We run surgical skills centres and build our own training equipment. We need a desktop force-feedback trainer for knee-replacement surgery: the trainee holds a mock power drill over a tilted display and feels bone where the picture shows it.

1. 30 units a year. Build cost at most €9,000 each, without laptop, display and outside power supply.
2. Force must be felt in three directions and in both tilts of the drill. Roll about the bit stays free, but is tracked.
3. At the starting position, virtual bone pushes back with at least 12 N briefly and 3 N held, in any direction, at a point 85 mm ahead of the drill's nose.
4. In empty air the drill moves freely, without cogging or play. Motor-driven joints follow 300°/s.
5. That point reaches anywhere in a ball 160 mm across.
6. The mock drill has a working trigger. Allow 0.3 kg for it.
7. A trainee may lean on it: 50 N at each place where the drill is held must damage nothing and tip nothing over.
8. Everything stands on a 1.2 x 1.0 m table. One person carries the unit, so at most 14 kg without display and laptop.
9. It uses our 24 V, 250 W supply, a 15.6 inch laptop over USB-C, and our 24 V, 20 W display (510 x 260 x 18 mm, VESA 100).
10. Instructor and trainee can each stop the motors. The drill must not drop freely when power fails.
11. The drill has a parking place, where the unit also finds its zero.
12. Wearing drive parts are renewed without taking the mechanism off its stand.
13. It works in heated training rooms and is wiped down daily.

Our workshop mills, turns, welds and assembles. Regular suppliers cast, mould, forge, print, extrude, cut and fold sheet, wind springs, make circuit boards and apply finishes.

The designer's answer:

**Five forces from two light arms**

Three forces and two tilting torques need at least five motors. One arm with a motorised wrist would do it, but two 0.26 kg motors at 358 mm reach weigh down its level base joint with 2 x 0.26 x 9.81 x 0.358 = 1.8 N m. Motors small enough to feel light cannot hold that all day.

I use two like arms, one above the other, holding one tool shaft at gimbals 140 mm apart. Together they push the shaft; against each other they tilt it. Each has three motors. The sixth motor is redundant along the shaft, but both arms then share nearly all their parts. The gimbals are passive, which also saves money. Roll runs free in the collars, with a magnetic encoder at the shaft's tip.

**Keeping the elbow motor at the shoulder**

Each arm has a swivel, a shoulder 84 mm out, a 190 mm link and a 185 mm forearm. A motor at the elbow would add up to 0.26 x 9.81 x 0.19 = 0.48 N m to the swivel. Instead, a 28 mm crank and a parallel bar work the elbow from inside the shoulder drum. The elbow turns from 35° to 145°, so the wrist lies between 113 and 358 mm from the shoulder: a 245 mm band for a 160 mm ball.

**Rope instead of gears**

Direct drive gives 0.073 N m / 0.19 m = 0.4 N. A gearhead with 0.5° of play would show 3 mm at full reach. So each axis has one rope stage: a 9 mm capstan against a 128 mm pulley at the swivel, or 100 mm in the drum. At the rope's centre line the ratios are 13.6 and 10.6. Coreless motors avoid cogging, and one type serves all six axes.

At 98% efficiency a swivel gives 0.97 N m held and 2.4 N m peak; shoulder and elbow give 0.76 and 1.9 N m. At the starting position the upper wrist is 293 mm from its swivel axis. Bone contact lies midway between the gimbals, so each arm carries half. Without weight, the upper swivel allows 2 x 2.43 / 0.293 = 16.6 N. I estimate that up to 0.3 N m on a swivel and 0.4 N m on a shoulder or elbow goes into carrying weight. That leaves about 14.6 N peak, and 3.8 N held at the shoulder.

The 0.45 mm tungsten rope sees a drive pull of 0.182 N m / 4.725 mm = 38.6 N. A spring at one end holds it at 46 N, so neither strand goes slack. The two add up to 85 N, against a breaking load of 270 N.

**Carrying the weight**

Extension springs on levers inside the column's back help the swivels, with 0.73 N m on the upper arm and 0.24 N m on the lower. The upper is stronger because the drill hangs there. Shoulders and elbows have no springs: I accept some motor current there for a simpler drum.

**Two drums that pass each other**

The swivel axes are 170 mm apart. The cap's corner reaches 93 mm from the drum's centre, so the dish below the other drum is conical and stays within 77 mm. This is tight, and coated parts need checking through the whole swivel range.

Inside, a 10 mm yoke carries both motors and a pressed-in steel axle. The shoulder's bearings straddle the yoke, 44.5 mm apart. The cap turns with the link and needs only a slot for the two bars; the dish stands still on the yoke.

**A trainee who leans on the drill**

A 50 N sideways load at the wrist puts 50 x 185 / 20.8 = 445 N on each elbow bearing, whose static rating is about 490 N. That is the slimmest strength margin I have worked out. Larger bearings would widen the knuckles and add moving mass. The 6 mm wrist spindle sees 50 x 58 / 21 mm³ = 138 MPa, so it is 7075 aluminium.

The upper link takes the forearm's twist and is solid but for a lead groove. The parallel bar only pushes and pulls, so it is an open channel. Rubber-sleeved pins end the driven axes' travel.

**A stand beside the work**

A floor plate under the column would lie where display and hands belong. The column therefore hangs by a tongue of its 10 mm main plate from an 80 x 20 mm steel post at the side, with three tube feet, two of which end on either side of the display's stand. The third, the short foot, ends at the table's far edge. There a bought screw clamp, which comes with every unit, grips foot and table top together, because the unit's weight alone doesn't hold a full lean. It reaches 50 mm in and opens to 100 mm: 33 mm for foot and pad, and the rest for a top of up to 60 mm. A folded sheet stand holds the display at 10°.

**Processes for 30 units**

Most mechanical pieces are needed 30 to 180 times a year. Moulds and dies would not pay back, so precise parts are milled or turned from stock, with bearing seats and their pilots cut in one set-up where possible. The hollow drum shells, necks and drill are printed in nylon powder and painted. Column covers are 2 mm aluminium, laser-cut and folded. Paint, powder coat and anodising give surfaces that can be wiped.

**Leads and stopping**

The drum's motor and encoder leads run between its two motors, along a groove in the yoke and through the hollow swivel shaft, then round a slack loop to one of two like boards. A slip ring carries the trigger's wires past the roll joint.

The stop button sits high on the rear cover for the instructor. The trainee cannot see it there, so every unit comes with a latching foot switch on a 3 m cord. Until it is plugged into its socket, the motors have no power. Either stop drops relays that part the motors from their bridges and short them; the arms then sink against damping. Brakes would add mass and cost.

**Parking, assembly and service**

A printed dock on the column's side presses the upright shaft into a vee. A proximity sensor sees a steel sleeve across 0.3 mm, and the encoders' index pulses refine the zero.

Stand and main plate come first, then swivels, arms built on the bench, the shell, boards, top and back, and the tool. A one-piece shell with 142 mm openings could not pass the 152 mm drums. Mine splits on the line through both swivel axes, and its far half slides off to uncover the swivel ropes. The drum ropes lie behind the dish. New ropes are tightened again after running in.

**Check against the brief**

1. Volume suits the processes. Cost: not costed; all pieces have to be priced, and the clamp and the foot switch count toward the €9,000; passive gimbals, one motor type, like arms and covers that need no moulds serve it.
2. Five forces and free, tracked roll: met by the layout.
3. 12 N brief and 3 N held: about 14.6 and 3.8 N, to be tested because the weight share is an estimate.
4. Speed and free feel: to be tested; 300°/s at the swivel takes 71 rad/s x 0.076 = 5.4 V of the 24 V, and the rest is left for the winding's resistance.
5. 160 mm ball: to be tested; near its edges tool or forearm may meet display or column. The model must first be moved through the whole ball; where they touch, display or dock has to shift.
6. Trigger: met; it presses its switch 2.1 mm, and that closes at 1.5 mm. The arms are sized for 0.3 kg; the handpiece is to be weighed.
7. 50 N lean: to be tested for the elbow bearings; if it marks them, the knuckles need larger ones. Tipping under a level push: missed with the drill raised. 2 x 50 N at 0.35 m makes 35 N m, the unit's weight holds about 28 N m to the right rear and 21 N m to the left rear, and the clamp lies on both tipping lines. The feet must spread wider. Tipping under a downward lean: met with the clamp on. At full reach, 50 N down on both arms tips the unit toward the trainee with about 27 N m, and its own weight holds with about 16 N m. The clamp sits on the short foot, 0.46 m behind the tipping line, where (27 - 16) / 0.46 = 24 N is enough to balance the load; a screw clamp tightened by hand holds hundreds of newtons. Without it the unit tips, so it goes on before the motors are switched on. The model has no table and leaves the clamp out.
8. Table: met, about 1,040 x 880 mm with the arms at the starting position. Mass: 12.0 kg of pieces, about 0.2 kg of leads and 1.1 kg for the display's stand make 13.3 kg. That leaves 0.7 kg for the clamp and the foot switch together, so both must be light types; to be confirmed on the scales with both.
9. Interfaces: met for the USB-C socket, the display's 24 V outlet and the VESA 100 holes. The slow 4 A fuse can carry 6 A for an hour, 144 W of the 250 W. Short peaks are open: the motors could ask for 6 x 2.4 x 24 = 346 W, so the boards must cap their total current, which is to be tested.
10. Instructor's stop: met. Trainee's stop: met by the latching foot switch that comes with every unit; it lies on the floor, and the model leaves it out. The damped sinking is to be tested.
11. Parking and zero: met by the dock; repeatability is to be tested.
12. Renewal with the arms in place: met for the swivel ropes by the shell's split; to be tested for the drum ropes and motors, as the upper dish has to come off past the lower drum, and the lower cap, for its motors, past the upper drum.
13. Wiping: finishes chosen for it, to be tested with your cleaner, above all on the shaft's steel sleeve and the arms' joint screws, which are only blackened and may rust; they need a rustproof coat. Heated rooms: not shown; how warm the motors get in the closed drums at 3 N held has to be worked out.

design.py (build123d, millimetres) builds the pieces and their assembly, and ends with product, the parts list, where each made piece names the folder of its shop programs. Its other words: bodies: what moves as one, the first standing still; joins: how the copies of a body hold; joints: a tree, each at 0 in the pose drawn; flexible: thin and springy; stops: copies that meet at the end of a range; loops: pins that close a linkage; couples: gears, screws, belts and cables; followers: pushed along until they touch; springs: their two ends; cables: drawn only; order: each copy with the way it comes from, and how far; show: about six seconds of the product at work; beside: lies by the product; yearly: how many are made in a year; spec: the ratings, loads, sizes and flows of such a product; drives: what moves each axis; tools: tool points with their payload. Part 1 of 3:

FILE: design.py
"""Knee-surgery trainer: two cable-driven force-feedback arms on a column hold one mock drill over a tilted display."""

import functools
import math

from build123d import *


# ---------------------------------------------------------------- axes
axis_low, axis_pitch = 276, 170  # the lower swivel axis above the desk, and the upper one above that
shoulder_out, link_length, forearm_length, crank_radius = 84, 190, 185, 28
gimbal_pitch = 140
swivel_range, shoulder_range, elbow_range = (-60, 60), (-112, -22), (35, 145)
wrist_range, tilt_range = (-90, 90), (-60, 60)  # the wrist from where its yoke faces outward; the tool rolls all round
upper_swivel, upper_shoulder, upper_elbow = 43, -79, 114
lower_shoulder, lower_elbow, tool_roll = -54, 68, -152

# ---------------------------------------------------------------- standard sizes
pitch_of = {2: 0.4, 3: 0.5, 4: 0.7, 6: 1}
clear_of = {3: 3.4, 4: 4.5, 6: 6.6}
lead, slip, bond, press = 0.3, 0.02, 0.08, 0.02  # lead-in chamfer; play of a pilot; play of a bonded seat; interference of a dowel
edge_break = 0.3  # on cut edges that a hand meets: milled on plate, brushed on sheet
drive_fit = 0.06  # the most interference of a turned spigot, H7/u8; it is pressed in oiled
stretch = 0.96  # a rubber sleeve's bore, of the pin that it grips
insert_d, insert_length = 4, 4  # brass heat-set insert M3
# flanged ball bearings: bore, outside, width, flange diameter, flange width, inner ring's outside
F6804, F6900, F6000 = (20, 32, 7, 35, 1.5, 23.8), (10, 22, 6, 25, 1.5, 13.8), (10, 26, 8, 28, 2, 14.8)
F6700, F624, F684, MF106 = (10, 15, 4, 16.5, 0.8, 11.6), (4, 13, 5, 15, 1, 6.6), (4, 9, 4, 10.3, 1, 5.6), (6, 10, 3, 11.2, 0.6, 7.2)
raceway = 0.25  # the depth of an inner ring's groove
seat_of = {F6804: 31.98, F6900: 21.99, F6000: 25.99, F6700: 14.99, F624: 12.99, F684: 8.99, MF106: 9.99}  # M7 and N7 seats for the outer rings

# ---------------------------------------------------------------- stand
pad_height, tube_wall, tube_corner = 3, 2, 3
post_deep, post_wide, post_top, post_y = 20, 80, 470, 235
post_pad = (68, 80, 8)
post_bolts, post_dowels = [(u, v) for u in (-22, 22) for v in (-28, 28)], [(0, -28), (0, 28)]
foot_side = 30
feet = {"Long foot": (445, -40, -20), "Short foot": (210, 40, 20), "Rear foot": (420, -120, -5)}  # length, heading, place across the post
plug_head, plug_deep, plug_grip = 4, 12, 0.08

# ---------------------------------------------------------------- column (u across, v up from the lower swivel axis)
sheet, sheet_bend = 2, 2
near, far, depth, bottom = -80, 110, 112, -75
ring_hole = 142
top_front, top_fall, top_rise, top_strip = 254, 0.24, 0.09, 90  # the top: its near front corner, its two slopes, where the level strip begins
cheek_front, cheek_back, cheek_round = 271, 281, 14
panel_thick, cap_thick, cover_gap = 2, 3, 0.3
plate_front, plate_thick = -20, 10
plate_back = plate_front - plate_thick
plate_u, plate_v, tongue_v = (-74, 106), (-70, 246), 149
near_studs, far_studs = [(-66, v) for v in (-58, 234)], [(96, v) for v in (-58, 234)]
studs = near_studs + far_studs
shell_joint, seam_support = 0.2, (0, axis_pitch / 2)  # the shell's two halves butt on the line through both swivel axes
cap_lugs = [(-45, 238), (75, 238)]
rest_x, rest_v, rest_size, rest_reach, rest_nose = -50, 221, (53, 24, 8), 43, 18
rest_screws, rest_peg, peg_out = (10, 26), (16, 12), 12
dock_out, dock_mouth, dock_jaw, dock_root = 34, 8.8, 2, 18  # the clip for the tool shaft
dock_ramp, dock_grip = 30, 0.4  # each jaw's ramp: its angle, and how far the shaft presses it back
home_sensor, sensor_gap, wall_grommet = (4, 25), 0.3, (10, 8, sheet)  # grommet: hole, bore, length
socket_v, socket_d = -52, 16
panel_parts = {"USB socket": (-48, socket_v), "Display outlet": (-21, socket_v), "Power inlet": (6, socket_v), "Fuse holder": (36, socket_v),
               "Display fuse holder": (-48, -26), "Foot stop socket": (-21, -26), "Stop button": (20, 236)}
switch_u, switch_hole = 68, (19.2, 12.9)
vent_u, vent_v, vent_size = [-35 + 10 * k for k in range(11)], (40, 115, 190), (4, 40)

# ---------------------------------------------------------------- drive boards
board_size, board_lift = (86, 100, 1.6), 8
board_holes = [(x, y) for x in (-39, 39) for y in (-46, 46)]
board_spots = {"lower": (-29, axis_pitch / 2), "upper": (61, axis_pitch / 2)}
board_sockets = {"motor 1": (-24, 44), "motor 2": (0, 44), "motor 3": (24, 44), "encoder 1": (-25, -44), "encoder 2": (-9, -44), "encoder 3": (7, -44),
                 "tool": (24, -44), "usb": (35, -28), "link": (-35, -28), "power": (-35, -4), "stop": (38, 4.5)}

# ---------------------------------------------------------------- motors and ropes
motor_d, motor_length, encoder_d, encoder_length = 32, 57, 24, 11
motor_pilot, motor_circle, motor_shaft, motor_shaft_length = 13, 22, 5, 18
motor_rated, motor_constant, motor_amps = 0.073, 0.076, 2.4  # N m, N m/A, A
capstan_d, capstan_collar, capstan_from, collar_to, capstan_screw = 9, 12, 2.5, 9, 5.75
short_spool, long_spool, spool_flange = (10.5, 18.5), (19, 27.5), (10.2, 1)  # a capstan's drum between its flanges; a flange: diameter, thick
rope_d, rope_turns, rope_gap, rope_efficiency = 0.45, 5, 1, 0.98
eyelet_size, eyelet_barrel, ball_d = (6.4, 3.2, 0.8), (1.6, 9), 3  # the rope's two crimped ends; eyelet: outside, bore, thick; barrel: across, reach
rope_spring = (5.8, 0.9, 13, 16.5, 27)  # outside, wire, coils, fitted, free: 46 N, against a drive pull of 39 N at most
tension_inset, tension_screw, tension_lug, take_up = 9, 30, (-6, -3, 3.5), 5.5  # the screw's axis inside the rim; its length; the lug: from, to, over the axis; from lug to slider
slider_size, slider_play, ball_seat = (16, 6), 0.1, (12.4, 3.2)  # slider: long, square; seat: along, across
rope_slit, slit_floor = 1.2, 0.3
shelf_step, shelf_round, shelf_corner, shelf_floor = 24.5, 5, 1.6, 3.5
eyelet_flat, eyelet_edge, eyelet_thread = 3, 7, 6.5  # the flat's depth under the rim; the screw's distance from its end; the thread's depth
counterbore_d, counterbore_deep = 6.2, 3.5
mount_d, mount_spigot, mount_screws = 38, 32, [(0, -24), (0, 24)]
mount_thick = plate_thick - counterbore_deep

# ---------------------------------------------------------------- swivel (z along the axis, 0 at the column's face)
swivel_d, swivel_wide, swivel_web, swivel_rim, swivel_rope = 128, 19, 6, 5, -13
swivel_motor = (swivel_d + capstan_d) / 2 + rope_gap
housing_d, housing_flange, housing_circle, bearing_span = 40, (64, 6), 52, 40
shaft_bore, shaft_nose, shaft_flange, shaft_circle, shaft_tail, shaft_end = 12, 16, (44, 6), 34, 18, -85
front_bearing = plate_front + F6804[4]
rear_bearing = front_bearing - bearing_span - F6804[2]
nut_high, thread_end, liner_bore = 6, -74, 10.5
stop_radius, stop_pin, sleeve_d = 52, 4, 8
swivel_notch, swivel_pad = 148, (46, 96, 183)  # the pad in the rim that holds the rope's ends: inside radius, from, to
lever_z, lever_thick, lever_radius, lever_angles = -84, 8, 28, {"lower": 130, "upper": 140}
spring_z, spring_anchor, spring_pin_d, hook_groove, tommy_hole = -91, (98, 29), 6, (3.6, 2), (2, 3.5)
pillar_seat, pillar_d, pillar_flats, hook_room = (12, 6), 10, (8, 24, 34), 7  # the spring's post; seat: across, high; flats: across, from, to
balance_springs = {"lower": (8, 0.8, 52, 53), "upper": (13, 1.4, 30, 63)}  # outside, wire, coils, free: 0.24 and 0.73 N m as drawn
neck_length, neck_taper, neck_screws = 26, 2, [(x, y) for x in (-38, 38) for y in (-36, 36)]

# ---------------------------------------------------------------- shoulder (z along the drum's axis, 0 in the plane of the links)
drum_outline = [(69, 63), (76, 53), (75, -8), (74, -20), (63, -40), (36, -61)]  # the two drums pass each other at all swivel angles
drum_seam, seam_gap, drum_gap, shell_wall, drum_edge = -8, 1, 1.5, 2, 8
drum_radius = drum_outline[1][0]
drum_lug_screws, dish_screws, dish_boss, socket_play = [(55, -9.5), (65, -9.5)], [(-65, -11.5), (-65, 11.5)], 3, 0.4
yoke_top, yoke_thick, yoke_waist, yoke_arm, yoke_lobe = -9, 10, 26, 32, 15.5
yoke_under = yoke_top - yoke_thick
yoke_groove = (-56, 14, 5)  # takes the leads under the cap's rim: from, wide, deep
foot_wide, foot_thick, ear_wide, ear_thick, foot_screw, foot_dowel = 98, 7, 13, 11, 43, 28
dowel_slot = (4, 3 + slip)  # long, wide: one dowel places the yoke, and the other only clocks it in this slot
pulley_d, motor_angles = 100, (201.5, 158.5)  # shoulder motor, elbow motor
drum_motor = (pulley_d + capstan_d) / 2 + rope_gap
axle_d, axle_collar, ring_d, ring_high, wave_high = 12, (15, 1.3), F6900[5], 2, 1
shoulder_pulley_z, elbow_pulley_z, hub_d, flange_room = (-27, -20), (-36, -28), 32, 2
link_hub, hub_neck, hub_spigot, hub_bore = 26, (20, 1.5), 17, 13
link_bearing, pulley_bearing, crank_span = 23.5, shoulder_pulley_z[0], 25  # the flanges' outer faces
crank_bearing = pulley_bearing - ring_high
axle_foot, axle_top = crank_bearing - crank_span, link_bearing + wave_high
axle_end = axle_foot + 1  # short of its three lower inner rings, so that the screw clamps them
shoulder_stop, slot_play = 40, 1
shoulder_notch, elbow_notch = 90, -59
crank_post, crank_spigot, crank_sleeve = 10, 8, 13
link_screws, spacer_d, spacer_seat = (22, 44), 10, 1

# ---------------------------------------------------------------- links and gimbals
link_wide, bar_wide, link_high, link_boss = 10, 8, 14, 11
fork_gap, fork_deep, tail_high, tail_wide, tail_eye = 8.6, 17, 7.8, 8, 5.5
link_channel, bar_channel = (54, 166, 3, 4), (20, 166, 4.5, 11)  # from, to, wide, deep
lead_way_x, lead_way, groove_strip = 62, (16, 6), (74, 136, 1.5)  # strip: from, to, thick
pivot_length, crank_length, elbow_length, pivot_thread, elbow_thread = 10, 12, 25, 5, 7  # shoulder screws 4 x 10, 4 x 12 and 4 x 25, M3
clamp_room = 0.2  # a stack of inner rings is so much longer than a turned spindle, so that the screw clamps it
shoulder_room = 0.8  # and so much longer than a screw's shoulder, which may be 0.25 over while each ring is 0.12 under
pivot_span, elbow_span = pivot_length + shoulder_room, elbow_length + shoulder_room
eye_radius, eye_thick = 6.5, pivot_span - 2 * F684[4]
elbow_wave, wave_seat = (15.6, 13.2, 0.6), F624[1] + slip  # the wave washer under a knuckle's lower flange: outside, bore, fitted; that ring's sliding seat
knuckle_d, knuckle_from, knuckle_high = 16, link_length - 9, elbow_span - elbow_wave[2] - 2 * F624[4]
elbow_top = knuckle_high / 2 + F624[4]
elbow_under = elbow_top - elbow_span
boss_z = (elbow_under + F624[2], elbow_top - F624[2])
axial_play = 0.1  # of the pair of 624 bearings in the bar's eye
bar_eye = 2 * (F624[2] - F624[4]) - axial_play
boss_way = (4.5, 17)  # the notch through which the fitting's bosses enter a knuckle: from its axis, high
tube_d, tube_bore, tube_seat, fitting_block, spigot_length = 12, 10, 10.2, (22, 32), 12
lead_ties, tie_size, tied_lead = (56, 104), (2.5, 0.8), 1.8  # a tie squeezes the 2 mm lead to this
wrist_back, wrist_span, plug_collar, nose_high, yoke_root = 58, 19, 1, 0.5, 8
wrist_lug, lug_core, wrist_finger = (9.5, 3), 8, (6.6, 9.6, 5)  # lug: radius, thick; finger: from, to, wide
tube_end = forearm_length - wrist_back - plug_collar - wrist_lug[1] - nose_high
collar_d, collar_span, collar_boss, collar_spigot = 20, 18, 13, (18, 4)
tilt_lug, lug_reach, lug_z = 6, (8.6, 18.5), (8.5, 12.5)
gimbal_eye = collar_boss + nose_high
spacer_play = 0.3  # a spacer's land in its housing

# ---------------------------------------------------------------- tool (z along the shaft, 0 at the upper gimbal; x toward the grip)
tool_d, tool_bore, tool_top = 12, 5, 45
can_d, can_end, can_hole, can_screws = 22, -173, -166.5, (180, 270)
tip_high, tip_stem = 3, 4  # the rubber tip
can_grommet, grommet_lip = (4, 1.9, 3.5), (5, 0.8)  # hole, bore, length; inner lip: across, thick
can_tie, tie_groove = -149.5, (2.8, 0.4)  # groove: wide, deep
target_length = rest_size[1]  # the steel sleeve under the upper collar
sensor_z = (-163, -155.5)
slip_ring_d, slip_rotor_d, slip_ring_z = 6.5, 3, (-164.5, -154.5, -151)
core_d, core_z, core_set_screws, core_screws = 20, (14, 70), (22, 36), (54, 64)
nose_d, nose_z = 28, (14, 40)
drill_body = [(38, -15, 15, 33), (48, -22, 21, 33), (125, -22, 21, 33), (163, -22, 21, 31), (167, -19, 18, 28)]  # z, crown, half width, belly
drill_grip = [(22, 84, 142, 17), (33, 85, 134, 16.5), (44, 87.5, 128.5, 15.5), (62, 91, 130, 15), (85, 95.5, 135, 15), (102, 98, 139, 15), (119, 101, 143, 15.5), (124, 105, 140, 12)]  # x, front, back, half width
drill_screws = [(0, 152), (110, 121), (76, 122), (22, 54)]
trigger_x, trigger_front, trigger_wide, trigger_back, trigger_flange = (35, 62), (68, 73), 14, 95, 2
trigger_pivot, trigger_lever, trigger_pin, trigger_travel = (14, 93.5), (7, 8), (3, 20), 3.4  # lever: high, wide; travel in degrees
trigger_spring_x, trigger_spring, trigger_switch_x, trigger_switch = 41, (5, 0.5, 12, 16), 54, (8, 8, 8)  # spring: outside, wire, fitted, free
print_play, switch_travel = 0.3, 2.5

# ---------------------------------------------------------------- display and laptop
display_at, display_tilt, display_size, display_bezel, vesa = (30, -165, 90), 10, (510, 260, 18), 14, 100
pane_room = 1.2
stand_thick, stand_bend, stand_wide, stand_y, stand_feet = 3, 4, 300, (-152, 120), (20, 55)
laptop_at, laptop_heading, laptop_size, lid_size, lid_lean = (-545, -174, 0), 48, (382, 236, 14), (382, 244, 7), 15

column_face = Plane.YZ.location  # z out of the column's face
front_view, side_view = Plane.XZ, Plane.YZ


# ================================================================ features
def polar(radius, angle):
    return radius * math.cos(math.radians(angle)), radius * math.sin(math.radians(angle))


def circle_of(diameter, count, first=0):
    return [polar(diameter / 2, first + 360 * k / count) for k in range(count)]


def turned(*points, mode=Mode.ADD):
    """A half section (radius, z), revolved about z."""
    with BuildSketch(front_view) as half:
        Polygon(*points, align=None)
    revolve(half.sketch, Axis.Z, mode=mode)


def slab(sketch, z0, z1, mode=Mode.ADD, plane=Plane.XY):
    extrude(plane.offset(z0) * sketch.sketch, z1 - z0, dir=plane.z_dir, mode=mode)


def block(x, y, z, mode=Mode.ADD):
    with Locations((sum(x) / 2, sum(y) / 2, sum(z) / 2)):
        Box(abs(x[1] - x[0]), abs(y[1] - y[0]), abs(z[1] - z[0]), mode=mode)


def rounds(spots, section, mode, plane):
    tool = Solid.revolve(Face(Wire.make_polygon([(r, 0, z) for r, z in section])), 360, Axis.Z)
    add([plane.location * Pos(*spot) * tool for spot in spots], mode=mode)


def bosses(spots, d, z0, z1, plane=Plane.XY):
    rounds(spots, [(0, z0), (d / 2, z0), (d / 2, z1), (0, z1)], Mode.ADD, plane)


def holes(spots, d, mouth, floor, chamfer_by=0, far_chamfer=0, plane=Plane.XY):
    """Round holes from mouth to floor, with lead-ins."""
    r, way = d / 2, math.copysign(1, floor - mouth)
    start = [(r + chamfer_by, mouth), (r, mouth + way * chamfer_by)] if chamfer_by else [(r, mouth)]
    end = [(r, floor - way * far_chamfer), (r + far_chamfer, floor)] if far_chamfer else [(r, floor)]
    rounds(spots, [(0, mouth), *start, *end, (0, floor)], Mode.SUBTRACT, plane)


def tapped(spots, d, mouth, floor, plane=Plane.XY):
    """Blind threads, with the core drilled three pitches further."""
    holes(spots, d, mouth, floor, plane=plane)
    holes(spots, d - pitch_of[d], floor, floor + math.copysign(3 * pitch_of[d], floor - mouth), plane=plane)


def sleeve(outside, bore, z0, z1):
    turned((bore / 2, z0), (outside / 2, z0), (outside / 2, z1), (bore / 2, z1))


def corners(sketch, radius, inner):
    """Rounds the sketch's sharp inside or outside corners."""
    face, picked = sketch.face(), []
    for vertex in face.outer_wire().vertices():
        inside = sum(face.is_inside(Vector(vertex) + Vector(*polar(0.2, 3 + 15 * k))) for k in range(24))
        if inside > 13 if inner else inside < 11:
            picked.append(vertex)
    fillet(picked, radius)


def break_edges(piece, thick, where=lambda edge: True):
    """Breaks a bent sheet's cut edges on both faces. Round holes stay square: studs and nuts clinch into them, or a head covers them."""
    faces = piece.faces()
    cut = faces.filter_by(lambda face: 2 * face.area < thick * sum(edge.length for edge in face.edges()))
    rims = set(cut.edges())
    chamfer([edge for edge in (faces - cut).edges() if edge in rims and not edge.is_closed and where(edge)], edge_break)


def arc_slot(radius, start, end, width):
    SlotArc(Edge.make_circle(radius, start_angle=start, end_angle=end), width)


centre = [(0, 0)]


# ================================================================ stand
def tube_section(wide, high):
    with BuildSketch() as section:
        RectangleRounded(wide, high, tube_corner)
        RectangleRounded(wide - 2 * tube_wall, high - 2 * tube_wall, tube_corner - tube_wall, mode=Mode.SUBTRACT)
    return section


def make_post():
    with BuildPart() as post:
        slab(tube_section(post_deep, post_wide), 0, post_top - pad_height)
    return post.part


def foot_mitre(name):
    heading = feet[name][1]
    return heading if abs(heading) < 90 else heading + 180


def foot(name):
    length, slope = feet[name][0], math.tan(math.radians(foot_mitre(name)))
    with BuildPart() as tube:
        slab(tube_section(foot_side, foot_side), -foot_side, length, plane=side_view)
        split(bisect_by=Plane((0, 0, 0), z_dir=(1, -slope, 0)))
    return tube.part


def make_long_foot():
    return foot("Long foot")


def make_short_foot():
    """A screw clamp, which comes with the unit and is not drawn, holds its end to the table's far edge."""
    return foot("Short foot")


def make_rear_foot():
    return foot("Rear foot")


def make_post_pad():
    wide, high, thick = post_pad
    with BuildPart() as pad:
        with BuildSketch():
            RectangleRounded(wide, high, 4)
        extrude(amount=thick)
        holes(post_bolts, 6, thick, 0)
        holes(post_dowels, 5 - press, thick, 0, lead)
    return pad.part


def tube_plug(wide, high):
    """Its soft ribs, 1 mm over the tube's bore, are drawn pressed in."""
    with BuildPart() as plug:
        with BuildSketch():
            RectangleRounded(wide, high, tube_corner)
        extrude(amount=plug_head)
        chamfer(plug.edges().group_by(Axis.Z)[-1], 1)
        with BuildSketch():
            RectangleRounded(wide - 2 * tube_wall + plug_grip, high - 2 * tube_wall + plug_grip, tube_corner - tube_wall)
            Rectangle(wide - 4 * tube_wall, high - 4 * tube_wall, mode=Mode.SUBTRACT)
        extrude(amount=-plug_deep)
    return plug.part


# ================================================================ column
swivel_axes = [(0, 0), (0, axis_pitch)]
foot_screws = [(s * foot_screw, yoke_top - yoke_thick / 2) for s in (-1, 1)]
foot_dowels = [(s * foot_dowel, yoke_top - yoke_thick / 2) for s in (-1, 1)]
motor_screws = circle_of(motor_circle, 3)


def at_both(spots):
    return [(u, v + w) for _, w in swivel_axes for u, v in spots]


def about(origin, spots, angle=0):
    return [tuple(Vector(*origin) + Vector(*spot).rotate(Axis.Z, angle))[:2] for spot in spots]


def make_main_plate():
    """Carries both swivels, their motors and the boards."""
    with BuildPart() as plate:
        with BuildSketch() as outline:
            with Locations((sum(plate_u) / 2, sum(plate_v) / 2)):
                Rectangle(plate_u[1] - plate_u[0], plate_v[1] - plate_v[0])
            with Locations((post_y + post_pad[0] / 2, tongue_v)):
                Rectangle(post_y, post_pad[1], align=(Align.MAX, Align.CENTER))
            corners(outline, 4, inner=False)
        extrude(amount=plate_thick)
        fillet(plate.edges().filter_by(Axis.Z).filter_by(lambda e: abs(e.center().X - plate_u[1]) < 0.1 and abs(e.center().Y - tongue_v) < post_pad[1] / 2 + 1), 7)
        holes(swivel_axes, housing_d, 0, plate_thick, 0.5)
        holes(at_both(circle_of(housing_circle, 4)), 4, 0, plate_thick)
        holes(at_both([(swivel_motor, 0)]), mount_spigot, 0, plate_thick, 0.5)
        holes(at_both(about((swivel_motor, 0), mount_screws)), 4, 0, plate_thick)
        holes(at_both([(0, -stop_radius)]), stop_pin - press, plate_thick, 0, lead)
        holes(at_both(about((0, 0), foot_screws, (upper_swivel + lower_swivel) / 2)), 14, 0, plate_thick)  # the driver's way to the yokes' screws
        holes(at_both([spring_anchor]), clear_of[6], 0, plate_thick)
        with BuildSketch() as slots:  # open to the edges: the shell's halves slide off sideways with their studs
            for u, v in studs:
                SlotCenterPoint((u + math.copysign(10, u), v), (u, v), clear_of[4])
        slab(slots, 0, plate_thick, Mode.SUBTRACT)
        chamfer([edge for side in plate.faces().filter_by(Plane.XY) for edge in side.outer_wire().edges()], edge_break)
        holes([seam_support], 4, 0, plate_thick)
        holes(cap_lugs, clear_of[3], 0, plate_thick)
        holes([spot for at in board_spots.values() for spot in about(at, board_holes)], 3, 0, plate_thick)
        holes(about((post_y, tongue_v), post_bolts), clear_of[6], 0, plate_thick)
        holes(about((post_y, tongue_v), post_dowels), 5, 0, plate_thick, lead)
    return plate.part


def top_height(x, u):
    """The column's top falls toward the face and rises toward the far side."""
    return top_front + top_fall * min(-x, top_strip) + top_rise * (u - near)


bend_outside = sheet + sheet_bend
dock_x = rest_nose / 2 - rest_size[0]
front_u = (near + bend_outside, far - bend_outside)
tongue_slot = (tongue_v - post_pad[1] / 2 - 8, tongue_v + post_pad[1] / 2 + 8)


def near_wall():
    """The shell's near side in (x, v): a cheek that stands proud of the top and rounds off to the face."""
    with BuildSketch() as wall:
        with BuildLine():
            foot_of_round, crest = (-bend_outside, top_height(0, front_u[0])), (-bend_outside - cheek_round, cheek_front)
            Polyline(crest, (-depth, cheek_back), (-depth, bottom), (-bend_outside, bottom), foot_of_round)
            RadiusArc(crest, foot_of_round, cheek_round + 3)
        make_face()
        with Locations(*[(rest_x - along, rest_v) for along in rest_screws]):
            Circle(5.4 / 2, mode=Mode.SUBTRACT)  # self-clinching nuts M4
        with Locations((rest_x + dock_x, rest_v)):
            Circle(wall_grommet[0] / 2, mode=Mode.SUBTRACT)  # the home sensor's lead
    return wall


def front_wall(corner, own_studs):
    """The face, from the bend at corner to the joint between the halves."""
    edges = sorted((corner, math.copysign(shell_joint / 2, corner)))
    with BuildSketch() as wall:
        Polygon(*[(u, bottom) for u in edges], *[(u, top_height(0, u)) for u in edges[::-1]], align=None)
        with Locations(*swivel_axes):
            Circle(ring_hole / 2, mode=Mode.SUBTRACT)
        with Locations(*own_studs):
            Circle(2, mode=Mode.SUBTRACT)  # flush-head studs M4
    return wall


def far_wall():
    with BuildSketch() as wall:
        crest = top_height(-top_strip, front_u[1])
        Polygon((-depth, bottom), (-bend_outside, bottom), (-bend_outside, top_height(0, front_u[1])), (-top_strip, crest), (-depth, crest), align=None)
        with Locations((plate_front + 1, tongue_v)):
            Rectangle(depth, tongue_slot[1] - tongue_slot[0], align=(Align.MAX, Align.CENTER), mode=Mode.SUBTRACT)
    return wall


def bend(middle, first, z0, z1, inside, thick, plane=Plane.XY):
    """A quarter bend about middle, from the angle first on."""
    with BuildSketch() as quarter:
        with Locations(Location(middle, first)):
            Circle(inside + thick)
            Circle(inside, mode=Mode.SUBTRACT)
            Rectangle(20, 20, align=Align.MIN, mode=Mode.INTERSECT)
    slab(quarter, z0, z1, plane=plane)


def off_the_joint(edge):
    """Where the shell's halves butt, their edges stay square."""
    return abs(edge.center().Y) > shell_joint


def make_column_shell():
    """The near half, with the dock. Either half slides off sideways while the arms stay on."""
    with BuildPart() as shell:
        slab(front_wall(front_u[0], near_studs), -sheet, 0, plane=side_view)
        slab(near_wall(), -near - sheet, -near, plane=front_view)
        bend((-bend_outside, front_u[0]), 270, bottom, top_height(0, front_u[0]), sheet_bend, sheet)
        break_edges(shell, sheet, off_the_joint)
    return shell.part


def make_service_cover():
    """The far half: it uncovers the swivels' capstans, rope ends and tension screws."""
    with BuildPart() as cover:
        slab(front_wall(front_u[1], far_studs), -sheet, 0, plane=side_view)
        slab(far_wall(), -far, -far + sheet, plane=front_view)
        fold = (-bend_outside, front_u[1])
        break_edges(cover, sheet, lambda edge: off_the_joint(edge) and math.dist(tuple(edge.center())[:2], fold) > 2 * bend_outside)
        bend(fold, 0, bottom, top_height(0, front_u[1]), sheet_bend, sheet)
    return cover.part


inside_u = (near + sheet + cover_gap, far - sheet - cover_gap)
tab_v, tab_length, floor_length, relief = (tongue_slot[0] + 0.5, tongue_slot[1] - 0.5), depth + plate_back - 1, depth - bend_outside - 1, 3


def rear_wall():
    """The rear cover's back in (u, v), up to where its bends begin."""
    with BuildSketch() as wall:
        Polygon((inside_u[0], bottom + bend_outside), (inside_u[1], bottom + bend_outside), *[(u, top_height(-depth, u)) for u in inside_u[::-1]], align=None)
        with Locations((front_u[1], tongue_v)):
            Rectangle(10, tab_v[1] - tab_v[0], align=(Align.MIN, Align.CENTER), mode=Mode.SUBTRACT)
        with Locations((front_u[1] - sheet, tab_v[0] - relief / 2), (front_u[1] - sheet, tab_v[1] + relief / 2)):
            Rectangle(10, relief, align=(Align.MIN, Align.CENTER), mode=Mode.SUBTRACT)
        with Locations(*studs):
            Circle(clear_of[4] / 2, mode=Mode.SUBTRACT)
        with Locations(*panel_parts.values()):
            Circle(socket_d / 2 + 0.1, mode=Mode.SUBTRACT)
        with Locations((switch_u, socket_v)):
            Rectangle(*switch_hole, mode=Mode.SUBTRACT)
        with Locations(*[(u, v) for u in vent_u for v in vent_v]):
            SlotOverall(vent_size[1], vent_size[0], rotation=90, mode=Mode.SUBTRACT)
    return wall


def make_rear_cover():
    """The back, with the column's floor and a tab that closes the shell's slot."""
    with BuildPart() as cover:
        slab(rear_wall(), -depth, -depth + sheet, plane=side_view)
        bend((-depth + bend_outside, bottom + bend_outside), 180, -inside_u[1], -inside_u[0], sheet_bend, sheet, front_view)
        block((-depth + bend_outside, -depth + floor_length), inside_u, (bottom, bottom + sheet))
        bend((-depth + bend_outside, front_u[1]), 90, *tab_v, sheet_bend, sheet)
        block((-depth + bend_outside, -depth + tab_length), (far - sheet, far), tab_v)
        break_edges(cover, sheet)
    return cover.part


top_plane = Plane((0, near, top_front), x_dir=(1, 0, -top_fall), z_dir=(top_fall, -top_rise, 1))
strip_plane = Plane((-top_strip, near, top_height(-top_strip, near)), x_dir=(1, 0, 0), z_dir=(0, -top_rise, 1))
cap_x = (-depth + sheet + cover_gap, -sheet - cover_gap)


def make_top_cap():
    with BuildPart() as cap:
        with BuildSketch() as plan:
            with Locations((sum(cap_x) / 2, sum(inside_u) / 2)):
                RectangleRounded(cap_x[1] - cap_x[0], inside_u[1] - inside_u[0], sheet_bend)
        extrude(amount=cheek_back + 30)
        split(bisect_by=strip_plane, keep=Keep.BOTTOM)
        with BuildPart(mode=Mode.SUBTRACT):  # the seat of the teal panel
            block((-top_strip, 0), (near, far), (0, cheek_back + 30))
            split(bisect_by=top_plane.offset(-panel_thick))
        split(bisect_by=top_plane.offset(-panel_thick - cap_thick - 5))
        with BuildPart(mode=Mode.SUBTRACT):  # hollow between rim and ribs
            for u0, u1 in ((inside_u[0] + 3, cap_lugs[0][0] - 6), (cap_lugs[0][0] + 6, cap_lugs[1][0] - 6), (cap_lugs[1][0] + 6, inside_u[1] - 3)):
                block((-top_strip - 5, cap_x[1] - 3), (u0, u1), (0, cheek_back + 30))
            split(bisect_by=top_plane.offset(-panel_thick - cap_thick), keep=Keep.BOTTOM)
        for u, v in cap_lugs:
            block((plate_front, plate_front + 9), (u - 5, u + 5), (v - 5, top_height(plate_front + 9, u) - panel_thick - cap_thick))
        holes(cap_lugs, insert_d, plate_front, plate_front + insert_length + 2, plane=side_view)
    return cap.part


def panel_outline():
    """The teal panel in its own plane."""
    x, u = (-top_strip + 0.8, cap_x[1] - 0.3), (inside_u[0] + 0.2, inside_u[1] - 0.2)
    spots = [top_plane.to_local_coords(Vector(a, b, top_height(a, b))) for a, b in ((x[0], u[0]), (x[1], u[0]), (x[1], u[1]), (x[0], u[1]))]
    with BuildSketch() as outline:
        Polygon(*[(p.X, p.Y) for p in spots], align=None)
        fillet(outline.vertices(), sheet_bend)
    return outline


def make_top_panel():
    with BuildPart() as panel:
        slab(panel_outline(), 0, panel_thick)
    return panel.part


sensor_face = dock_out - tool_d / 2 - sensor_gap


def make_tool_rest():
    """The dock on the column's side. Two jaws press the upright tool shaft into a vee, the upper collar stands on top, and the arms are zeroed there."""
    (length, high, thick), mouth, jaw, inside = rest_size, dock_mouth / 2, dock_out - dock_root, rest_nose / 2 - dock_jaw
    apex, (cos, sin) = tool_d / math.sqrt(2), polar(1, dock_ramp)
    ramp = lambda x: (x, (x * cos - tool_d / 2 + dock_grip) / sin)
    seat = [(inside, apex - inside), ramp(inside), ramp(mouth), (mouth, ramp(mouth)[1] - 0.6), (inside + 0.5, dock_out - rest_reach)]
    with BuildPart() as rest:
        with BuildSketch() as plan:
            Polygon((0, 0), (-length, 0), (-length, -rest_reach), (-length + rest_nose, -rest_reach), (-length + rest_nose, -thick), (0, -thick), align=None)
            corners(plan, 4.5, inner=True)
            with Locations((dock_x, -dock_out)):  # the vee, the jaws' ramps and lead-ins, and a slot behind each jaw
                Polygon((0, apex), *[(-x, y) for x, y in seat], *seat[::-1], align=None, mode=Mode.SUBTRACT)
                with Locations(*[(s * (inside - dock_jaw / 2), jaw / 2) for s in (-1, 1)]):
                    SlotOverall(jaw, dock_jaw, rotation=90, mode=Mode.SUBTRACT)
        extrude(amount=high / 2, both=True)
        bosses([(dock_x, -peg_out)], rest_peg[0], -high / 2 - rest_peg[1], -high / 2)
        chamfer(rest.edges().sort_by(Axis.Z)[0], 1)
        holes([(-along, 0) for along in rest_screws], clear_of[4], thick, 0, plane=front_view)
        holes([(-along, 0) for along in rest_screws], 8, thick, thick - 3, plane=front_view)
        holes([(dock_x, 0)], home_sensor[0] + 0.2, 0, dock_out, 1, plane=front_view)
    return rest.part


def make_drive_board():
    with BuildPart() as board:
        with BuildSketch():
            RectangleRounded(*board_size[:2], 2)
        extrude(amount=board_size[2])
        holes(board_holes, 3.2, 0, board_size[2])
    return board.part


# ================================================================ swivel
def make_bearing_housing():
    """z = 0 on the main plate's back."""
    r, seat, (flange, thick) = housing_d / 2, seat_of[F6804] / 2, housing_flange
    end, pilot = rear_bearing + F6804[4] - plate_back, (housing_d - slip) / 2
    with BuildPart() as housing:
        turned((seat, end + lead), (seat + lead, end), (r - 0.5, end), (r, end + 0.5), (r, -thick), (flange / 2, -thick), (flange / 2, 0), (pilot, 0),
               (pilot, plate_thick - 0.5), (pilot - 0.5, plate_thick), (seat + lead, plate_thick), (seat, plate_thick - lead))
        holes(circle_of(housing_circle, 4), clear_of[4], 0, -thick)
    return housing.part


def make_swivel_shaft():
    """Hollow for the leads."""
    bore, nose, journal, tail, (flange, thick) = shaft_bore / 2, (shaft_nose - slip) / 2, F6804[0] / 2, (shaft_tail - slip) / 2, shaft_flange
    back = -swivel_web - thick
    with BuildPart() as shaft:
        turned((bore, shaft_end + 0.5), (bore + 0.5, shaft_end), (tail - 0.5, shaft_end), (tail, shaft_end + 0.5), (tail, thread_end), (journal - 0.7, thread_end),
               (journal, thread_end + 0.7), (journal, rear_bearing - 1), (journal - 0.75, rear_bearing - 1), (journal - 0.75, rear_bearing + 1), (journal, rear_bearing + 1),
               (journal, front_bearing), (F6804[5] / 2, front_bearing), (F6804[5] / 2, back), (flange / 2, back), (flange / 2, -swivel_web),
               (nose, -swivel_web), (nose, -1), (nose - 0.5, -0.5), (bore + 0.5, -0.5), (bore, -1))
        holes(circle_of(shaft_circle, 4, 45), 4, -swivel_web, back)
    return shaft.part


swivel_stop = swivel_range[1] + math.degrees(2 * math.asin((stop_pin + sleeve_d) / 4 / stop_radius))
swivel_pins = [polar(stop_radius, 270 + s * swivel_stop) for s in (-1, 1)]


# A tensioner's frame lies in the rope's plane: y toward its notch in the rim, x along the screw toward the slider.
swivel_tensioner = Pos(0, 0, swivel_rope) * Rot(0, 0, swivel_notch - 90) * Rot(0, 180, 0)
shoulder_tensioner = Pos(0, 0, sum(shoulder_pulley_z) / 2) * Rot(0, 0, shoulder_notch - 90)
elbow_tensioner = Pos(0, 0, sum(elbow_pulley_z) / 2) * Rot(0, 0, elbow_notch - 90)


def tension_levels(diameter):
    """The screw's axis, the floor that the slider runs on, and the floor under the spring."""
    axis = diameter / 2 - tension_inset
    return axis, axis - slider_size[1] / 2 - slider_play, axis - rope_spring[0] / 2 - shelf_corner


def eyelet_seat(diameter):
    """On the flat beside the tensioner: z along the eyelet's screw, x along the rope."""
    flat = diameter / 2 - eyelet_flat
    angle = 90 + math.degrees(math.acos(tension_levels(diameter)[2] / flat) + math.atan(eyelet_edge / flat))
    return Plane(polar(flat, angle), x_dir=polar(1, angle + 90), z_dir=polar(1, angle)).location


def tension_shelf(diameter, frame, deep):
    """Both ends of the rope leave the rim in its own plane, over round shoulders: the eyelet onto a flat, the ball into a slider that a screw draws toward a lug."""
    r, (axis, floor, low), (lug0, lug1, over), seat = diameter / 2, tension_levels(diameter), tension_lug, eyelet_seat(diameter)
    flat_from, flat_to = (tuple((seat * Pos(x, 0, 0)).position)[:2] for x in (-r / 4, r / 2))
    meet = flat_from[0] + (flat_to[0] - flat_from[0]) * (low - flat_from[1]) / (flat_to[1] - flat_from[1])
    with BuildSketch() as land:
        Circle(r + slip)  # the shoulders run out just over the rim
        Polygon((r, axis - rope_d / 2), (r, r + 1), (-r - 9, r + 1), flat_to, (meet, low), (lug0, low), (lug0, axis + over), (lug1, axis + over), (lug1, floor),
                (shelf_step, floor), (shelf_step, axis - rope_d / 2), align=None, mode=Mode.SUBTRACT)
        fillet(land.vertices().filter_by(lambda p: p.Y > 1 and math.hypot(p.X, p.Y) > r - 0.01), shelf_round)
        fillet(land.vertices().filter_by(lambda p: min(math.dist((p.X, p.Y), at) for at in ((lug0, low), (lug1, floor), (shelf_step, floor))) < 0.01), shelf_corner)
    with BuildSketch() as shelf:
        Circle(r + 1)
        add(land.sketch, mode=Mode.SUBTRACT)
    slab(shelf, -deep, swivel_wide, Mode.SUBTRACT, Plane(frame))
    holes([(axis, 0)], clear_of[3], lug0, lug1 + 1, plane=Plane(frame * side_view.location))
    tapped(centre, 3, 0, -eyelet_thread, Plane(frame * seat))


def make_swivel_pulley():
    """The dark ring: the rope runs on its rim, and its ends are fixed in a pad of the rim, behind the web."""
    r, bore, (inside, start, end) = swivel_d / 2, shaft_nose / 2, swivel_pad
    with BuildPart() as pulley:
        turned((bore, 0), (bore, -swivel_web + lead), (bore + lead, -swivel_web), (inside, -swivel_web), (inside, -swivel_wide),
               (r - 0.5, -swivel_wide), (r, -swivel_wide + 0.5), (r, 0))
        with BuildSketch() as recess:
            Circle(r - swivel_rim)
            Polygon((0, 0), *[polar(swivel_d, angle) for angle in (start, (start + end) / 2, end)], align=None, mode=Mode.SUBTRACT)
            fillet(recess.vertices().filter_by(lambda p: abs(p.Y) > 1), 5.5)
        slab(recess, -swivel_wide, -swivel_web, Mode.SUBTRACT)
        holes(circle_of(shaft_circle, 4, 45), clear_of[4], 0, -swivel_web, 2.25)
        holes(foot_screws, clear_of[4], 0, -swivel_web)
        holes(foot_dowels, 3 - press, 0, -swivel_web, lead)
        holes(swivel_pins, stop_pin - press, 0, -swivel_web, lead)
        tapped(neck_screws, 3, 0, -swivel_web)
        tension_shelf(swivel_d, swivel_tensioner, shelf_floor)
    return pulley.part


def make_neck():
    """The bright collar between ring and drum, with a saddle that clears the drum."""
    r, saddle = swivel_d / 2, drum_radius + drum_gap
    with BuildPart() as neck:
        turned((0, 0), (r, 0), (r - neck_taper, neck_length), (0, neck_length))
        holes([(0, shoulder_out)], 2 * saddle, -r, r, plane=front_view)
        with BuildPart(mode=Mode.SUBTRACT):
            turned((0, 0), (r - shell_wall, 0), (r - neck_taper - shell_wall, neck_length - shell_wall), (0, neck_length - shell_wall))
            holes([(0, shoulder_out)], 2 * (saddle + shell_wall), -r, r, plane=front_view)
            block((-20, 20), (-r, r), (0, neck_length), Mode.SUBTRACT)
            holes(neck_screws, 10, 0, neck_length)
        block((-foot_wide / 2 - 1, foot_wide / 2 + 1), (yoke_under - 1, yoke_top + 1), (0, neck_length), Mode.SUBTRACT)
        block((-yoke_groove[1] / 2 - 1, yoke_groove[1] / 2 + 1), (yoke_top, shaft_bore / 2 + 2), (0, neck_length), Mode.SUBTRACT)  # the leads' way
        holes(neck_screws, clear_of[3], 0, 4)
        holes(neck_screws, 6.5, 4, neck_length)
    return neck.part


def make_balance_lever():
    with BuildPart() as lever:
        with BuildSketch() as outline:
            Circle(shaft_tail / 2 + 6)
            SlotCenterPoint((lever_radius / 2, 0), (lever_radius, 0), 11)
            corners(outline, 4, inner=True)
        extrude(amount=lever_thick)
        holes(centre, shaft_tail, lever_thick, 0, lead)
        holes([(lever_radius, 0)], 4, 0, lever_thick)
        holes([(0, lever_thick / 2)], 4, -shaft_tail, 0, plane=side_view)
    return lever.part


def hook_end(reach):
    """The half section of a pin's end, with the groove for a spring's hook at reach."""
    r, (root, wide) = spring_pin_d / 2, hook_groove
    return (r, reach - wide / 2), (root / 2, reach - wide / 2), (root / 2, reach + wide / 2), (r, reach + wide / 2), (r, reach + 5.5), (r - 0.5, reach + 6), (0, reach + 6)


def make_spring_post():
    """A pillar with spanner flats."""
    reach, r, (seat, high), (across, start, end) = plate_back - spring_z, pillar_d / 2, pillar_seat, pillar_flats
    with BuildPart() as post:
        turned((0, 0), (seat / 2, 0), (seat / 2, high), (r, high + 1), (r, reach - hook_room - 2), (spring_pin_d / 2, reach - hook_room), *hook_end(reach))
        for s in (-1, 1):
            block((s * across / 2, s * pillar_d), (-r, r), (start, end), Mode.SUBTRACT)
        tapped(centre, 6, 0, 9)
    return post.part


def make_spring_pin():
    """A short stud M4, with a cross hole to tighten it by."""
    reach, r = lever_z - spring_z, spring_pin_d / 2
    with BuildPart() as pin:
        turned((0, -7), (1.5, -7), (2, -6.5), (2, -1.5), (1.5, -1.5), (1.5, 0), (r, 0), *hook_end(reach))
        holes([(0, reach + tommy_hole[1])], tommy_hole[0], -r, r, plane=side_view)
    return pin.part


lever_tips = {name: polar(lever_radius, angle) for name, angle in lever_angles.items()}
balance_fitted = {name: round(math.dist(tip, spring_anchor) - spring_pin_d, 1) for name, tip in lever_tips.items()}


def tube_of(outside, bore, length):
    with BuildPart() as tube:
        sleeve(outside, bore, 0, length)
    return tube.part


def coil(outside, wire, fitted):
    return tube_of(outside, outside - 2 * wire, fitted)


def make_lower_balance_spring():
    return coil(*balance_springs["lower"][:2], balance_fitted["lower"])


def make_upper_balance_spring():
    """The stronger one: the drill hangs on the upper arm."""
    return coil(*balance_springs["upper"][:2], balance_fitted["upper"])


# ================================================================ motors and ropes
def make_motor():
    """The face at z = 0, the encoder and its plug block at the back."""
    r, back = motor_d / 2, -motor_length - encoder_length
    with BuildPart() as motor:
        turned((0, back), (encoder_d / 2 - 1, back), (encoder_d / 2, back + 1), (encoder_d / 2, -motor_length), (r - 1, -motor_length), (r, 1 - motor_length), (r, 0),
               ((motor_pilot - slip) / 2, 0), ((motor_pilot - slip) / 2, 1.5), (0, 1.5))
        block((-r, -encoder_d / 2 + 2), (-5, 5), (back + 2, -motor_length))
        holes(centre, motor_shaft + 0.06, 1.5, -20)
        holes(motor_screws, 3, 0, -5)
    return motor.part


def make_motor_mount():
    """A swivel motor comes out to the rear on it, with its capstan."""
    with BuildPart() as mount:
        with BuildSketch() as outline:
            Circle(mount_d / 2)
            SlotCenterPoint((0, 0), mount_screws[1], 12)
            corners(outline, 4.5, inner=True)
        extrude(amount=mount_thick)
        bosses(centre, mount_spigot - 2 * slip, mount_thick, plate_thick)
        holes(centre, motor_pilot, 0, plate_thick, lead)
        holes(mount_screws, clear_of[4], 0, mount_thick)
        holes(motor_screws, clear_of[3], 0, plate_thick)
        holes(motor_screws, counterbore_d, plate_thick, mount_thick)
    return mount.part


def make_motor_shaft():
    r = motor_shaft / 2
    with BuildPart() as shaft:
        turned((0, -19.9), (r, -19.9), (r, motor_shaft_length - lead), (r - lead, motor_shaft_length), (0, motor_shaft_length))
        block((r - 0.5, r), (-r, r), (capstan_screw - 3, capstan_screw + 3), Mode.SUBTRACT)
    return shaft.part


def capstan(spool):
    """The turns walk between two flanges, which pass the pulley's rim by less than the rope is thick."""
    r, bore, collar, (start, end), rim, thick = capstan_d / 2, motor_shaft / 2, capstan_collar / 2, spool, spool_flange[0] / 2, spool_flange[1]
    waist = [(r, collar_to), (r, start - thick), (rim, start - thick)] if start - collar_to > 2 * thick else [(rim, collar_to)]
    with BuildPart() as drum:
        turned((bore, capstan_from + lead), (bore + lead, capstan_from), (collar, capstan_from), (collar, collar_to), *waist, (rim, start), (r, start), (r, end), (rim, end),
               (rim, end + thick - lead), (rim - lead, end + thick), (bore, end + thick))
        holes([(0, capstan_screw)], 3, collar, 0, plane=side_view)
    return drum.part


def make_short_capstan():
    return capstan(short_spool)


def make_long_capstan():
    return capstan(long_spool)


def rope(pulley):
    """Round the pulley, crossed, and five turns round the capstan on +x; the turns are drawn as rings and the loop closed over the shelf"""
    big, small, apart = pulley / 2, capstan_d / 2, (pulley + capstan_d) / 2 + rope_gap
    leave = math.degrees(math.acos((big + small + rope_d) / apart))
    with BuildPart() as loop:
        with BuildSketch():
            Circle(big + rope_d)
            Circle(big, mode=Mode.SUBTRACT)
            Polygon((0, 0), polar(2 * big, -leave), polar(2 * big, leave), align=None, mode=Mode.SUBTRACT)
            for s in (-1, 1):
                with Locations(Location(polar(big + rope_d / 2, s * leave), s * (leave - 90))):
                    Rectangle(apart * math.sin(math.radians(leave)) - 0.5, rope_d, align=(Align.MIN, Align.CENTER))
        extrude(amount=rope_d / 2, both=True)
        half = rope_turns * rope_d / 2
        ridges = [(small + rope_d * out, -half + rope_d * (k + up)) for k in range(rope_turns) for out, up in ((0.6, 0), (1, 0.3), (1, 0.7))]
        rounds([(apart, 0)], [(small, -half), *ridges, (small + 0.6 * rope_d, half), (small, half)], Mode.ADD, Plane.XY)
    return loop.part


def make_rope_slider():
    """The tension screw's nut. The rope's ball drops into its seat from outside, and the pulley's floor keeps it from turning."""
    (length, side), (along, across) = slider_size, ball_seat
    with BuildPart() as slider:
        block((0, length), (-side / 2, side / 2), (-side / 2, side / 2))
        holes([(along, 0)], across, -side / 2, across / 2, plane=front_view)
        block((along, length), (-slit_floor, side / 2), (-rope_slit / 2, rope_slit / 2), Mode.SUBTRACT)
        holes(centre, 3, 0, along, plane=side_view)
    return slider.part


def make_rope_ball():
    with BuildPart() as ball:
        Sphere(ball_d / 2)
    return ball.part


def make_rope_eyelet():
    (outside, bore, thick), (across, reach) = eyelet_size, eyelet_barrel
    with BuildPart() as eyelet:
        sleeve(outside, bore, 0, thick)
        block((bore / 2 + 0.5, reach), (-across / 2, across / 2), (0, thick))
        block((outside / 2 + 0.8, reach), (-across / 2, across / 2), (0, across))
    return eyelet.part


def make_rope_spring():
    outside, wire, _, fitted, _ = rope_spring
    return coil(outside, wire, fitted)


# ================================================================ shoulder and drum
drum_motors = [polar(drum_motor, angle) for angle in motor_angles]
drum_motor_screws = [spot for at, angle in zip(drum_motors, motor_angles) for spot in about(at, motor_screws, angle)]

def make_yoke():
    """Reaches from the swivel pulley into the drum, and carries the axle, both motors and the dish."""
    lobe_x, lobe_y = drum_motors[1]
    with BuildPart() as yoke:
        with BuildSketch() as outline:
            SlotCenterPoint((lobe_x / 2, 0), (0, 0), yoke_waist)
            with Locations((lobe_x, 0)):
                SlotCenterToCenter(2 * lobe_y, 2 * yoke_lobe, rotation=90)
            with Locations((-shoulder_out, 0)):
                Rectangle(shoulder_out + lobe_x, yoke_arm, align=(Align.MIN, Align.CENTER))
                Rectangle(foot_thick, foot_wide, align=(Align.MIN, Align.CENTER))
            with Locations(*[(-shoulder_out, s * (foot_wide - ear_wide) / 2) for s in (-1, 1)]):
                Rectangle(ear_thick, ear_wide, align=(Align.MIN, Align.CENTER))
            corners(outline, 3.5, inner=True)
        slab(outline, yoke_under, yoke_top)
        with BuildSketch() as groove:
            SlotCenterPoint((-shoulder_out, 0), (yoke_groove[0] - yoke_groove[1] / 2, 0), yoke_groove[1])
        slab(groove, yoke_top - yoke_groove[2], yoke_top, Mode.SUBTRACT)
        holes(centre, axle_d, yoke_top, yoke_under, lead)
        holes(dish_screws, 3, yoke_under, yoke_top)
        holes(drum_motors, motor_pilot, yoke_top, yoke_under, lead)
        holes(drum_motor_screws, clear_of[3], yoke_under, yoke_top)
        holes(drum_motor_screws, counterbore_d, yoke_under, yoke_under + counterbore_deep)
        holes([(-shoulder_stop, 0)], stop_pin - press, yoke_under, yoke_top, lead)
        holes(foot_screws, 4, -shoulder_out, -shoulder_out + ear_thick, plane=side_view)
        holes(foot_dowels[:1], 3, -shoulder_out, -shoulder_out + foot_thick, lead, plane=side_view)
        with BuildSketch() as slot:
            with Locations(foot_dowels[1]):
                SlotOverall(*dowel_slot)
        slab(slot, -shoulder_out, -shoulder_out + foot_thick, Mode.SUBTRACT, side_view)
        chamfer(yoke.edges(Select.LAST).group_by(Axis.X)[0], lead)
    return yoke.part


def make_axle():
    """Pressed into the yoke first. The lower screw clamps three inner rings against its shoulder."""
    r, seat, body, (collar, thick) = (F6900[0] - slip) / 2, (axle_d + drive_fit) / 2, axle_d / 2, axle_collar
    low, high = pulley_bearing + F6900[2], link_bearing - F6900[2] - 2
    with BuildPart() as axle:
        turned((0, axle_end), (r - 0.5, axle_end), (r, axle_end + 0.5), (r, low), (seat - 0.2, low), (seat, low + 0.7), (seat, yoke_top), (collar / 2, yoke_top),
               (collar / 2, yoke_top + thick), (body, yoke_top + thick), (body, high - 0.5), (body - 0.5, high), (r, high), (r, axle_top - 0.5), (r - 0.5, axle_top), (0, axle_top))
        tapped(centre, 4, axle_top, axle_top - 10)
        tapped(centre, 4, axle_end, axle_end + 10)
    return axle.part


def make_axle_ring():
    return tube_of(ring_d, F6900[0] + 0.1, ring_high)


def make_axle_cap():
    return tube_of(ring_d, 4.2, ring_high)


hub_top = link_bearing - F6900[4]


def make_link_hub():
    """Pressed into the upper link."""
    r, spigot, bore, seat, neck = link_hub / 2, (hub_spigot + drive_fit) / 2, hub_bore / 2, seat_of[F6900] / 2, hub_neck[0] / 2
    half, floor = link_high / 2, link_bearing - F6900[2] - 1
    with BuildPart() as hub:
        turned((bore, -half), (spigot - 0.5, -half), (spigot, 0.5 - half), (spigot, half), (neck, half), (neck, half + hub_neck[1]), (r, half + hub_neck[1]),
               (r, hub_top - lead), (r - lead, hub_top), (seat + lead, hub_top), (seat, hub_top - lead), (seat, floor), (bore, floor))
    return hub.part


def stop_slot(radius, start, end, sleeve):
    """The sleeve runs free of its sides, and touches an end at each limit of the range."""
    short = math.degrees(slot_play / radius)
    arc_slot(radius, start + short, end - short, sleeve + 2 * slot_play)


def make_shoulder_pulley():
    """Screwed to the upper link."""
    (under, top), r, bore, room, ledge = shoulder_pulley_z, pulley_d / 2, seat_of[F6900] / 2, (F6900[3] + flange_room) / 2, pulley_bearing + F6900[4]
    with BuildPart() as pulley:
        turned((bore, top), (r, top), (r, under), (room, under), (room, ledge), (bore + lead, ledge), (bore, ledge + lead))
        with BuildSketch() as slots:
            stop_slot(crank_radius, *elbow_range, crank_sleeve)
            stop_slot(shoulder_stop, 180 - shoulder_range[1], 180 - shoulder_range[0], sleeve_d)
            arc_slot(24, 200, 305, 11)
        slab(slots, under, top, Mode.SUBTRACT)
        holes([polar(37, 176), polar(37, 326)], 14, top, under)
        tension_shelf(pulley_d, shoulder_tensioner, top - under)
        holes([(x, 0) for x in link_screws], 4, top, under)
        holes([(x, 0) for x in link_screws], spacer_d + 0.1, top, top - spacer_seat)
    return pulley.part


def make_elbow_pulley():
    """Carries the crank post on +x."""
    (under, top), r, bore, room = elbow_pulley_z, pulley_d / 2, seat_of[F6000] / 2, (F6000[3] + flange_room) / 2
    ledge, hub = crank_bearing - F6000[4], axle_foot + F6000[4]
    with BuildPart() as pulley:
        turned((bore, hub + lead), (bore + lead, hub), (hub_d / 2, hub), (hub_d / 2, under), (r, under), (r, top), (room, top), (room, ledge), (bore + lead, ledge), (bore, ledge - lead))
        holes([polar(33, 55 + 53 * k) for k in range(4)], 24, top, under)
        holes([(crank_radius, 0)], crank_spigot, under, top)
        tension_shelf(pulley_d, elbow_tensioner, top - under)
    return pulley.part


def make_crank_post():
    """The shoulder of the crank screw is piloted in its nose."""
    (under, top), r, spigot, end = elbow_pulley_z, crank_post / 2, (crank_spigot - slip) / 2, -F624[2]
    floor = F624[2] - crank_length - shoulder_room
    with BuildPart() as post:
        turned((0, under + 0.5), (spigot - 0.5, under + 0.5), (spigot, under + 1), (spigot, top), (r, top), (r, end - 2 * nose_high - 0.5), (r - 0.5, end - 2 * nose_high),
               (F624[5] / 2, end - 2 * nose_high), (F624[5] / 2, end), (0, end))
        holes(centre, F624[0] + 0.05, end, floor)
        tapped(centre, 3, floor, floor - 6)
        tapped(centre, 4, under + 0.5, under + 9)
    return post.part


def make_link_spacer():
    return tube_of(spacer_d, clear_of[4], spacer_seat - link_high / 2 - shoulder_pulley_z[1])


def drum_solid(wall):
    """The drum's outside, or with a wall the room inside it."""
    with BuildPart(mode=Mode.PRIVATE) as solid:
        with BuildSketch(front_view) as section:
            Polygon(*drum_outline[::-1], *[(-r, z) for r, z in drum_outline], align=None)
            fillet(section.vertices().filter_by(lambda p: abs(p.Y - drum_outline[1][1]) > 1 and abs(p.Y - drum_seam) > 1), drum_edge)
            if wall:
                offset(amount=-wall, kind=Kind.INTERSECTION)
            split(bisect_by=Plane.YZ)
        revolve(axis=Axis.Z)
    return solid.part


def drum_shell(screws, level, end, socket, mouth):
    """With screw bosses from level to the wall at end, and in the middle a socket that takes knocks off them."""
    with BuildPart(mode=Mode.PRIVATE) as shell:
        with BuildPart(mode=Mode.PRIVATE) as room:
            add(drum_solid(shell_wall))
            holes(screws, 9, level, end)
            for x, y in screws:
                block((x, math.copysign(drum_radius, x)), (y - 1.5, y + 1.5), (level + math.copysign(1, end), end), Mode.SUBTRACT)
            holes(centre, socket + socket_play + 2 * shell_wall, mouth, end)
        add(drum_solid(0))
        add(room.part, mode=Mode.SUBTRACT)
        holes(centre, socket + socket_play, mouth, end - math.copysign(shell_wall, end), 0.5)
    return shell.part


def make_drum_cap():
    """Turns with the upper link, above the yoke; its one opening is the slot for the two bars."""
    with BuildPart() as cap:
        add(drum_shell(drum_lug_screws, link_high / 2, drum_outline[0][1], link_hub, hub_top - 5))
        split(bisect_by=Plane.XY.offset(drum_seam + seam_gap / 2))
        block((56, 90), (-link_wide / 2 - 0.5, crank_radius + bar_wide / 2 + drum_gap), (drum_seam, link_high / 2), Mode.SUBTRACT)
        block((56, 90), (-link_wide / 2, crank_radius + bar_wide / 2 + drum_gap), (drum_seam, link_high / 2 + 1), Mode.SUBTRACT)
        holes(drum_lug_screws, insert_d, link_high / 2, link_high / 2 + 2 * insert_length)
    return cap.part


def make_drum_dish():
    """Stands still on the yoke, which enters through a notch behind the neck."""
    end = drum_outline[-1][1]
    with BuildPart() as dish:
        add(drum_shell(dish_screws, yoke_under, end, ring_d, axle_foot - 0.5))
        split(bisect_by=Plane.XY.offset(drum_seam - seam_gap / 2), keep=Keep.BOTTOM)
        block((-shoulder_out, -pulley_d / 2), (-yoke_arm / 2 - 5, yoke_arm / 2 + 5), (yoke_under, drum_seam), Mode.SUBTRACT)
        holes(dish_screws, clear_of[3], yoke_under, end)
        holes(dish_screws, counterbore_d, yoke_under - dish_boss, end)
    return dish.part


# ================================================================ links and gimbals
def fork_and_channel(channel):
    """The flanks up to the knuckle, its fork with a bearing seat in each cheek, and the channel underneath."""
    start, end, wide, deep = channel
    for s in (-1, 1):
        block((-knuckle_d, knuckle_from), (-knuckle_d, knuckle_d), (s * link_high / 2, s * knuckle_high / 2), Mode.SUBTRACT)
    with BuildSketch() as gap:
        with Locations((link_length - fork_deep - 1, 0)):
            RectangleRounded(2 * fork_deep, fork_gap, 3.2, align=(Align.MIN, Align.CENTER))
        with Locations((link_length + boss_way[0], 0)):
            RectangleRounded(knuckle_d, boss_way[1], 1.6, align=(Align.MIN, Align.CENTER))
    slab(gap, -link_wide, link_wide, Mode.SUBTRACT, front_view)
    holes([(link_length, 0)], seat_of[F624], knuckle_high / 2, 0, lead)
    holes([(link_length, 0)], wave_seat, -knuckle_high / 2, 0, lead)
    with BuildSketch() as groove:
        with Locations(((start + end) / 2, 0)):
            SlotOverall(end - start, wide)
    slab(groove, -link_high / 2, deep - link_high / 2, Mode.SUBTRACT)


def make_upper_link():
    """Solid but for the tool lead's groove: it carries the forearm's twist."""
    with BuildPart() as link:
        with BuildSketch() as outline:
            Circle(link_boss)
            SlotCenterPoint((link_length / 2, 0), (link_length, 0), link_wide)
            with Locations((link_length, 0)):
                Circle(knuckle_d / 2)
            (x0, y), (x1, _) = drum_lug_screws
            with Locations(((x0 + x1) / 2, y / 2 - 2)):
                RectangleRounded(x1 - x0 + 9, -y + 5, 4.5)  # the drum's lug
            corners(outline, 3.5, inner=True)
        extrude(amount=knuckle_high / 2, both=True)
        fork_and_channel(link_channel)
        holes(centre, hub_spigot, link_high / 2, -link_high / 2, lead)
        holes([(x, 0) for x in link_screws], clear_of[4], link_high / 2, -link_high / 2)
        holes(drum_lug_screws, clear_of[3], link_high / 2, -link_high / 2)
        with BuildSketch() as way:  # the tool lead's way into the groove
            with Locations((lead_way_x, 0)):
                SlotOverall(*lead_way)
        slab(way, -link_high / 2, link_high / 2, Mode.SUBTRACT)
    return link.part


def make_parallel_bar():
    """An open channel: it pushes and pulls, and leaves the twist to the link."""
    with BuildPart() as bar:
        with BuildSketch() as outline:
            SlotCenterPoint((link_length / 2, 0), (link_length, 0), bar_wide)
            with Locations((0, 0), (link_length, 0)):
                Circle(knuckle_d / 2)
            corners(outline, 3.5, inner=True)
        extrude(amount=knuckle_high / 2, both=True)
        fork_and_channel(bar_channel)
        for s in (-1, 1):
            block((-knuckle_d, 12), (-knuckle_d, knuckle_d), (s * bar_eye / 2, s * link_high / 2), Mode.SUBTRACT)
        holes(centre, seat_of[F624], bar_eye / 2, -bar_eye / 2, lead, lead)
    return bar.part


elbow_pins = [(0, 0), (-crank_radius, 0)]


def make_elbow_fitting():
    """Its bosses stand between the inner rings of each knuckle."""
    r, (under, top) = F624[5] / 2, boss_z
    with BuildPart() as fitting:
        with BuildSketch() as tail:
            with Locations((-crank_radius, 0)):
                Rectangle(crank_radius + fitting_block[0], tail_wide, align=(Align.MIN, Align.CENTER))
            with Locations(*elbow_pins):
                Circle(tail_eye)
            Polygon((fitting_block[0] - 4, -tail_wide / 2), (fitting_block[0], -tube_d / 2), (fitting_block[0], tube_d / 2), (fitting_block[0] - 4, tail_wide / 2), align=None)
            corners(tail, 3.5, inner=True)
        extrude(amount=tail_high / 2, both=True)
        block(fitting_block, (-tube_d / 2, tube_d / 2), (-tube_d / 2, tube_d / 2))
        bosses(centre, tube_seat - bond, fitting_block[1], fitting_block[1] + spigot_length, side_view)
        chamfer(fitting.edges().sort_by(Axis.X)[-1], lead)
        rounds(elbow_pins, [(0, under), (r - lead, under), (r, under + lead), (r, top - lead), (r - lead, top), (0, top)], Mode.ADD, Plane.XY)
        holes(elbow_pins, F624[0], top, under, lead, lead)
    return fitting.part
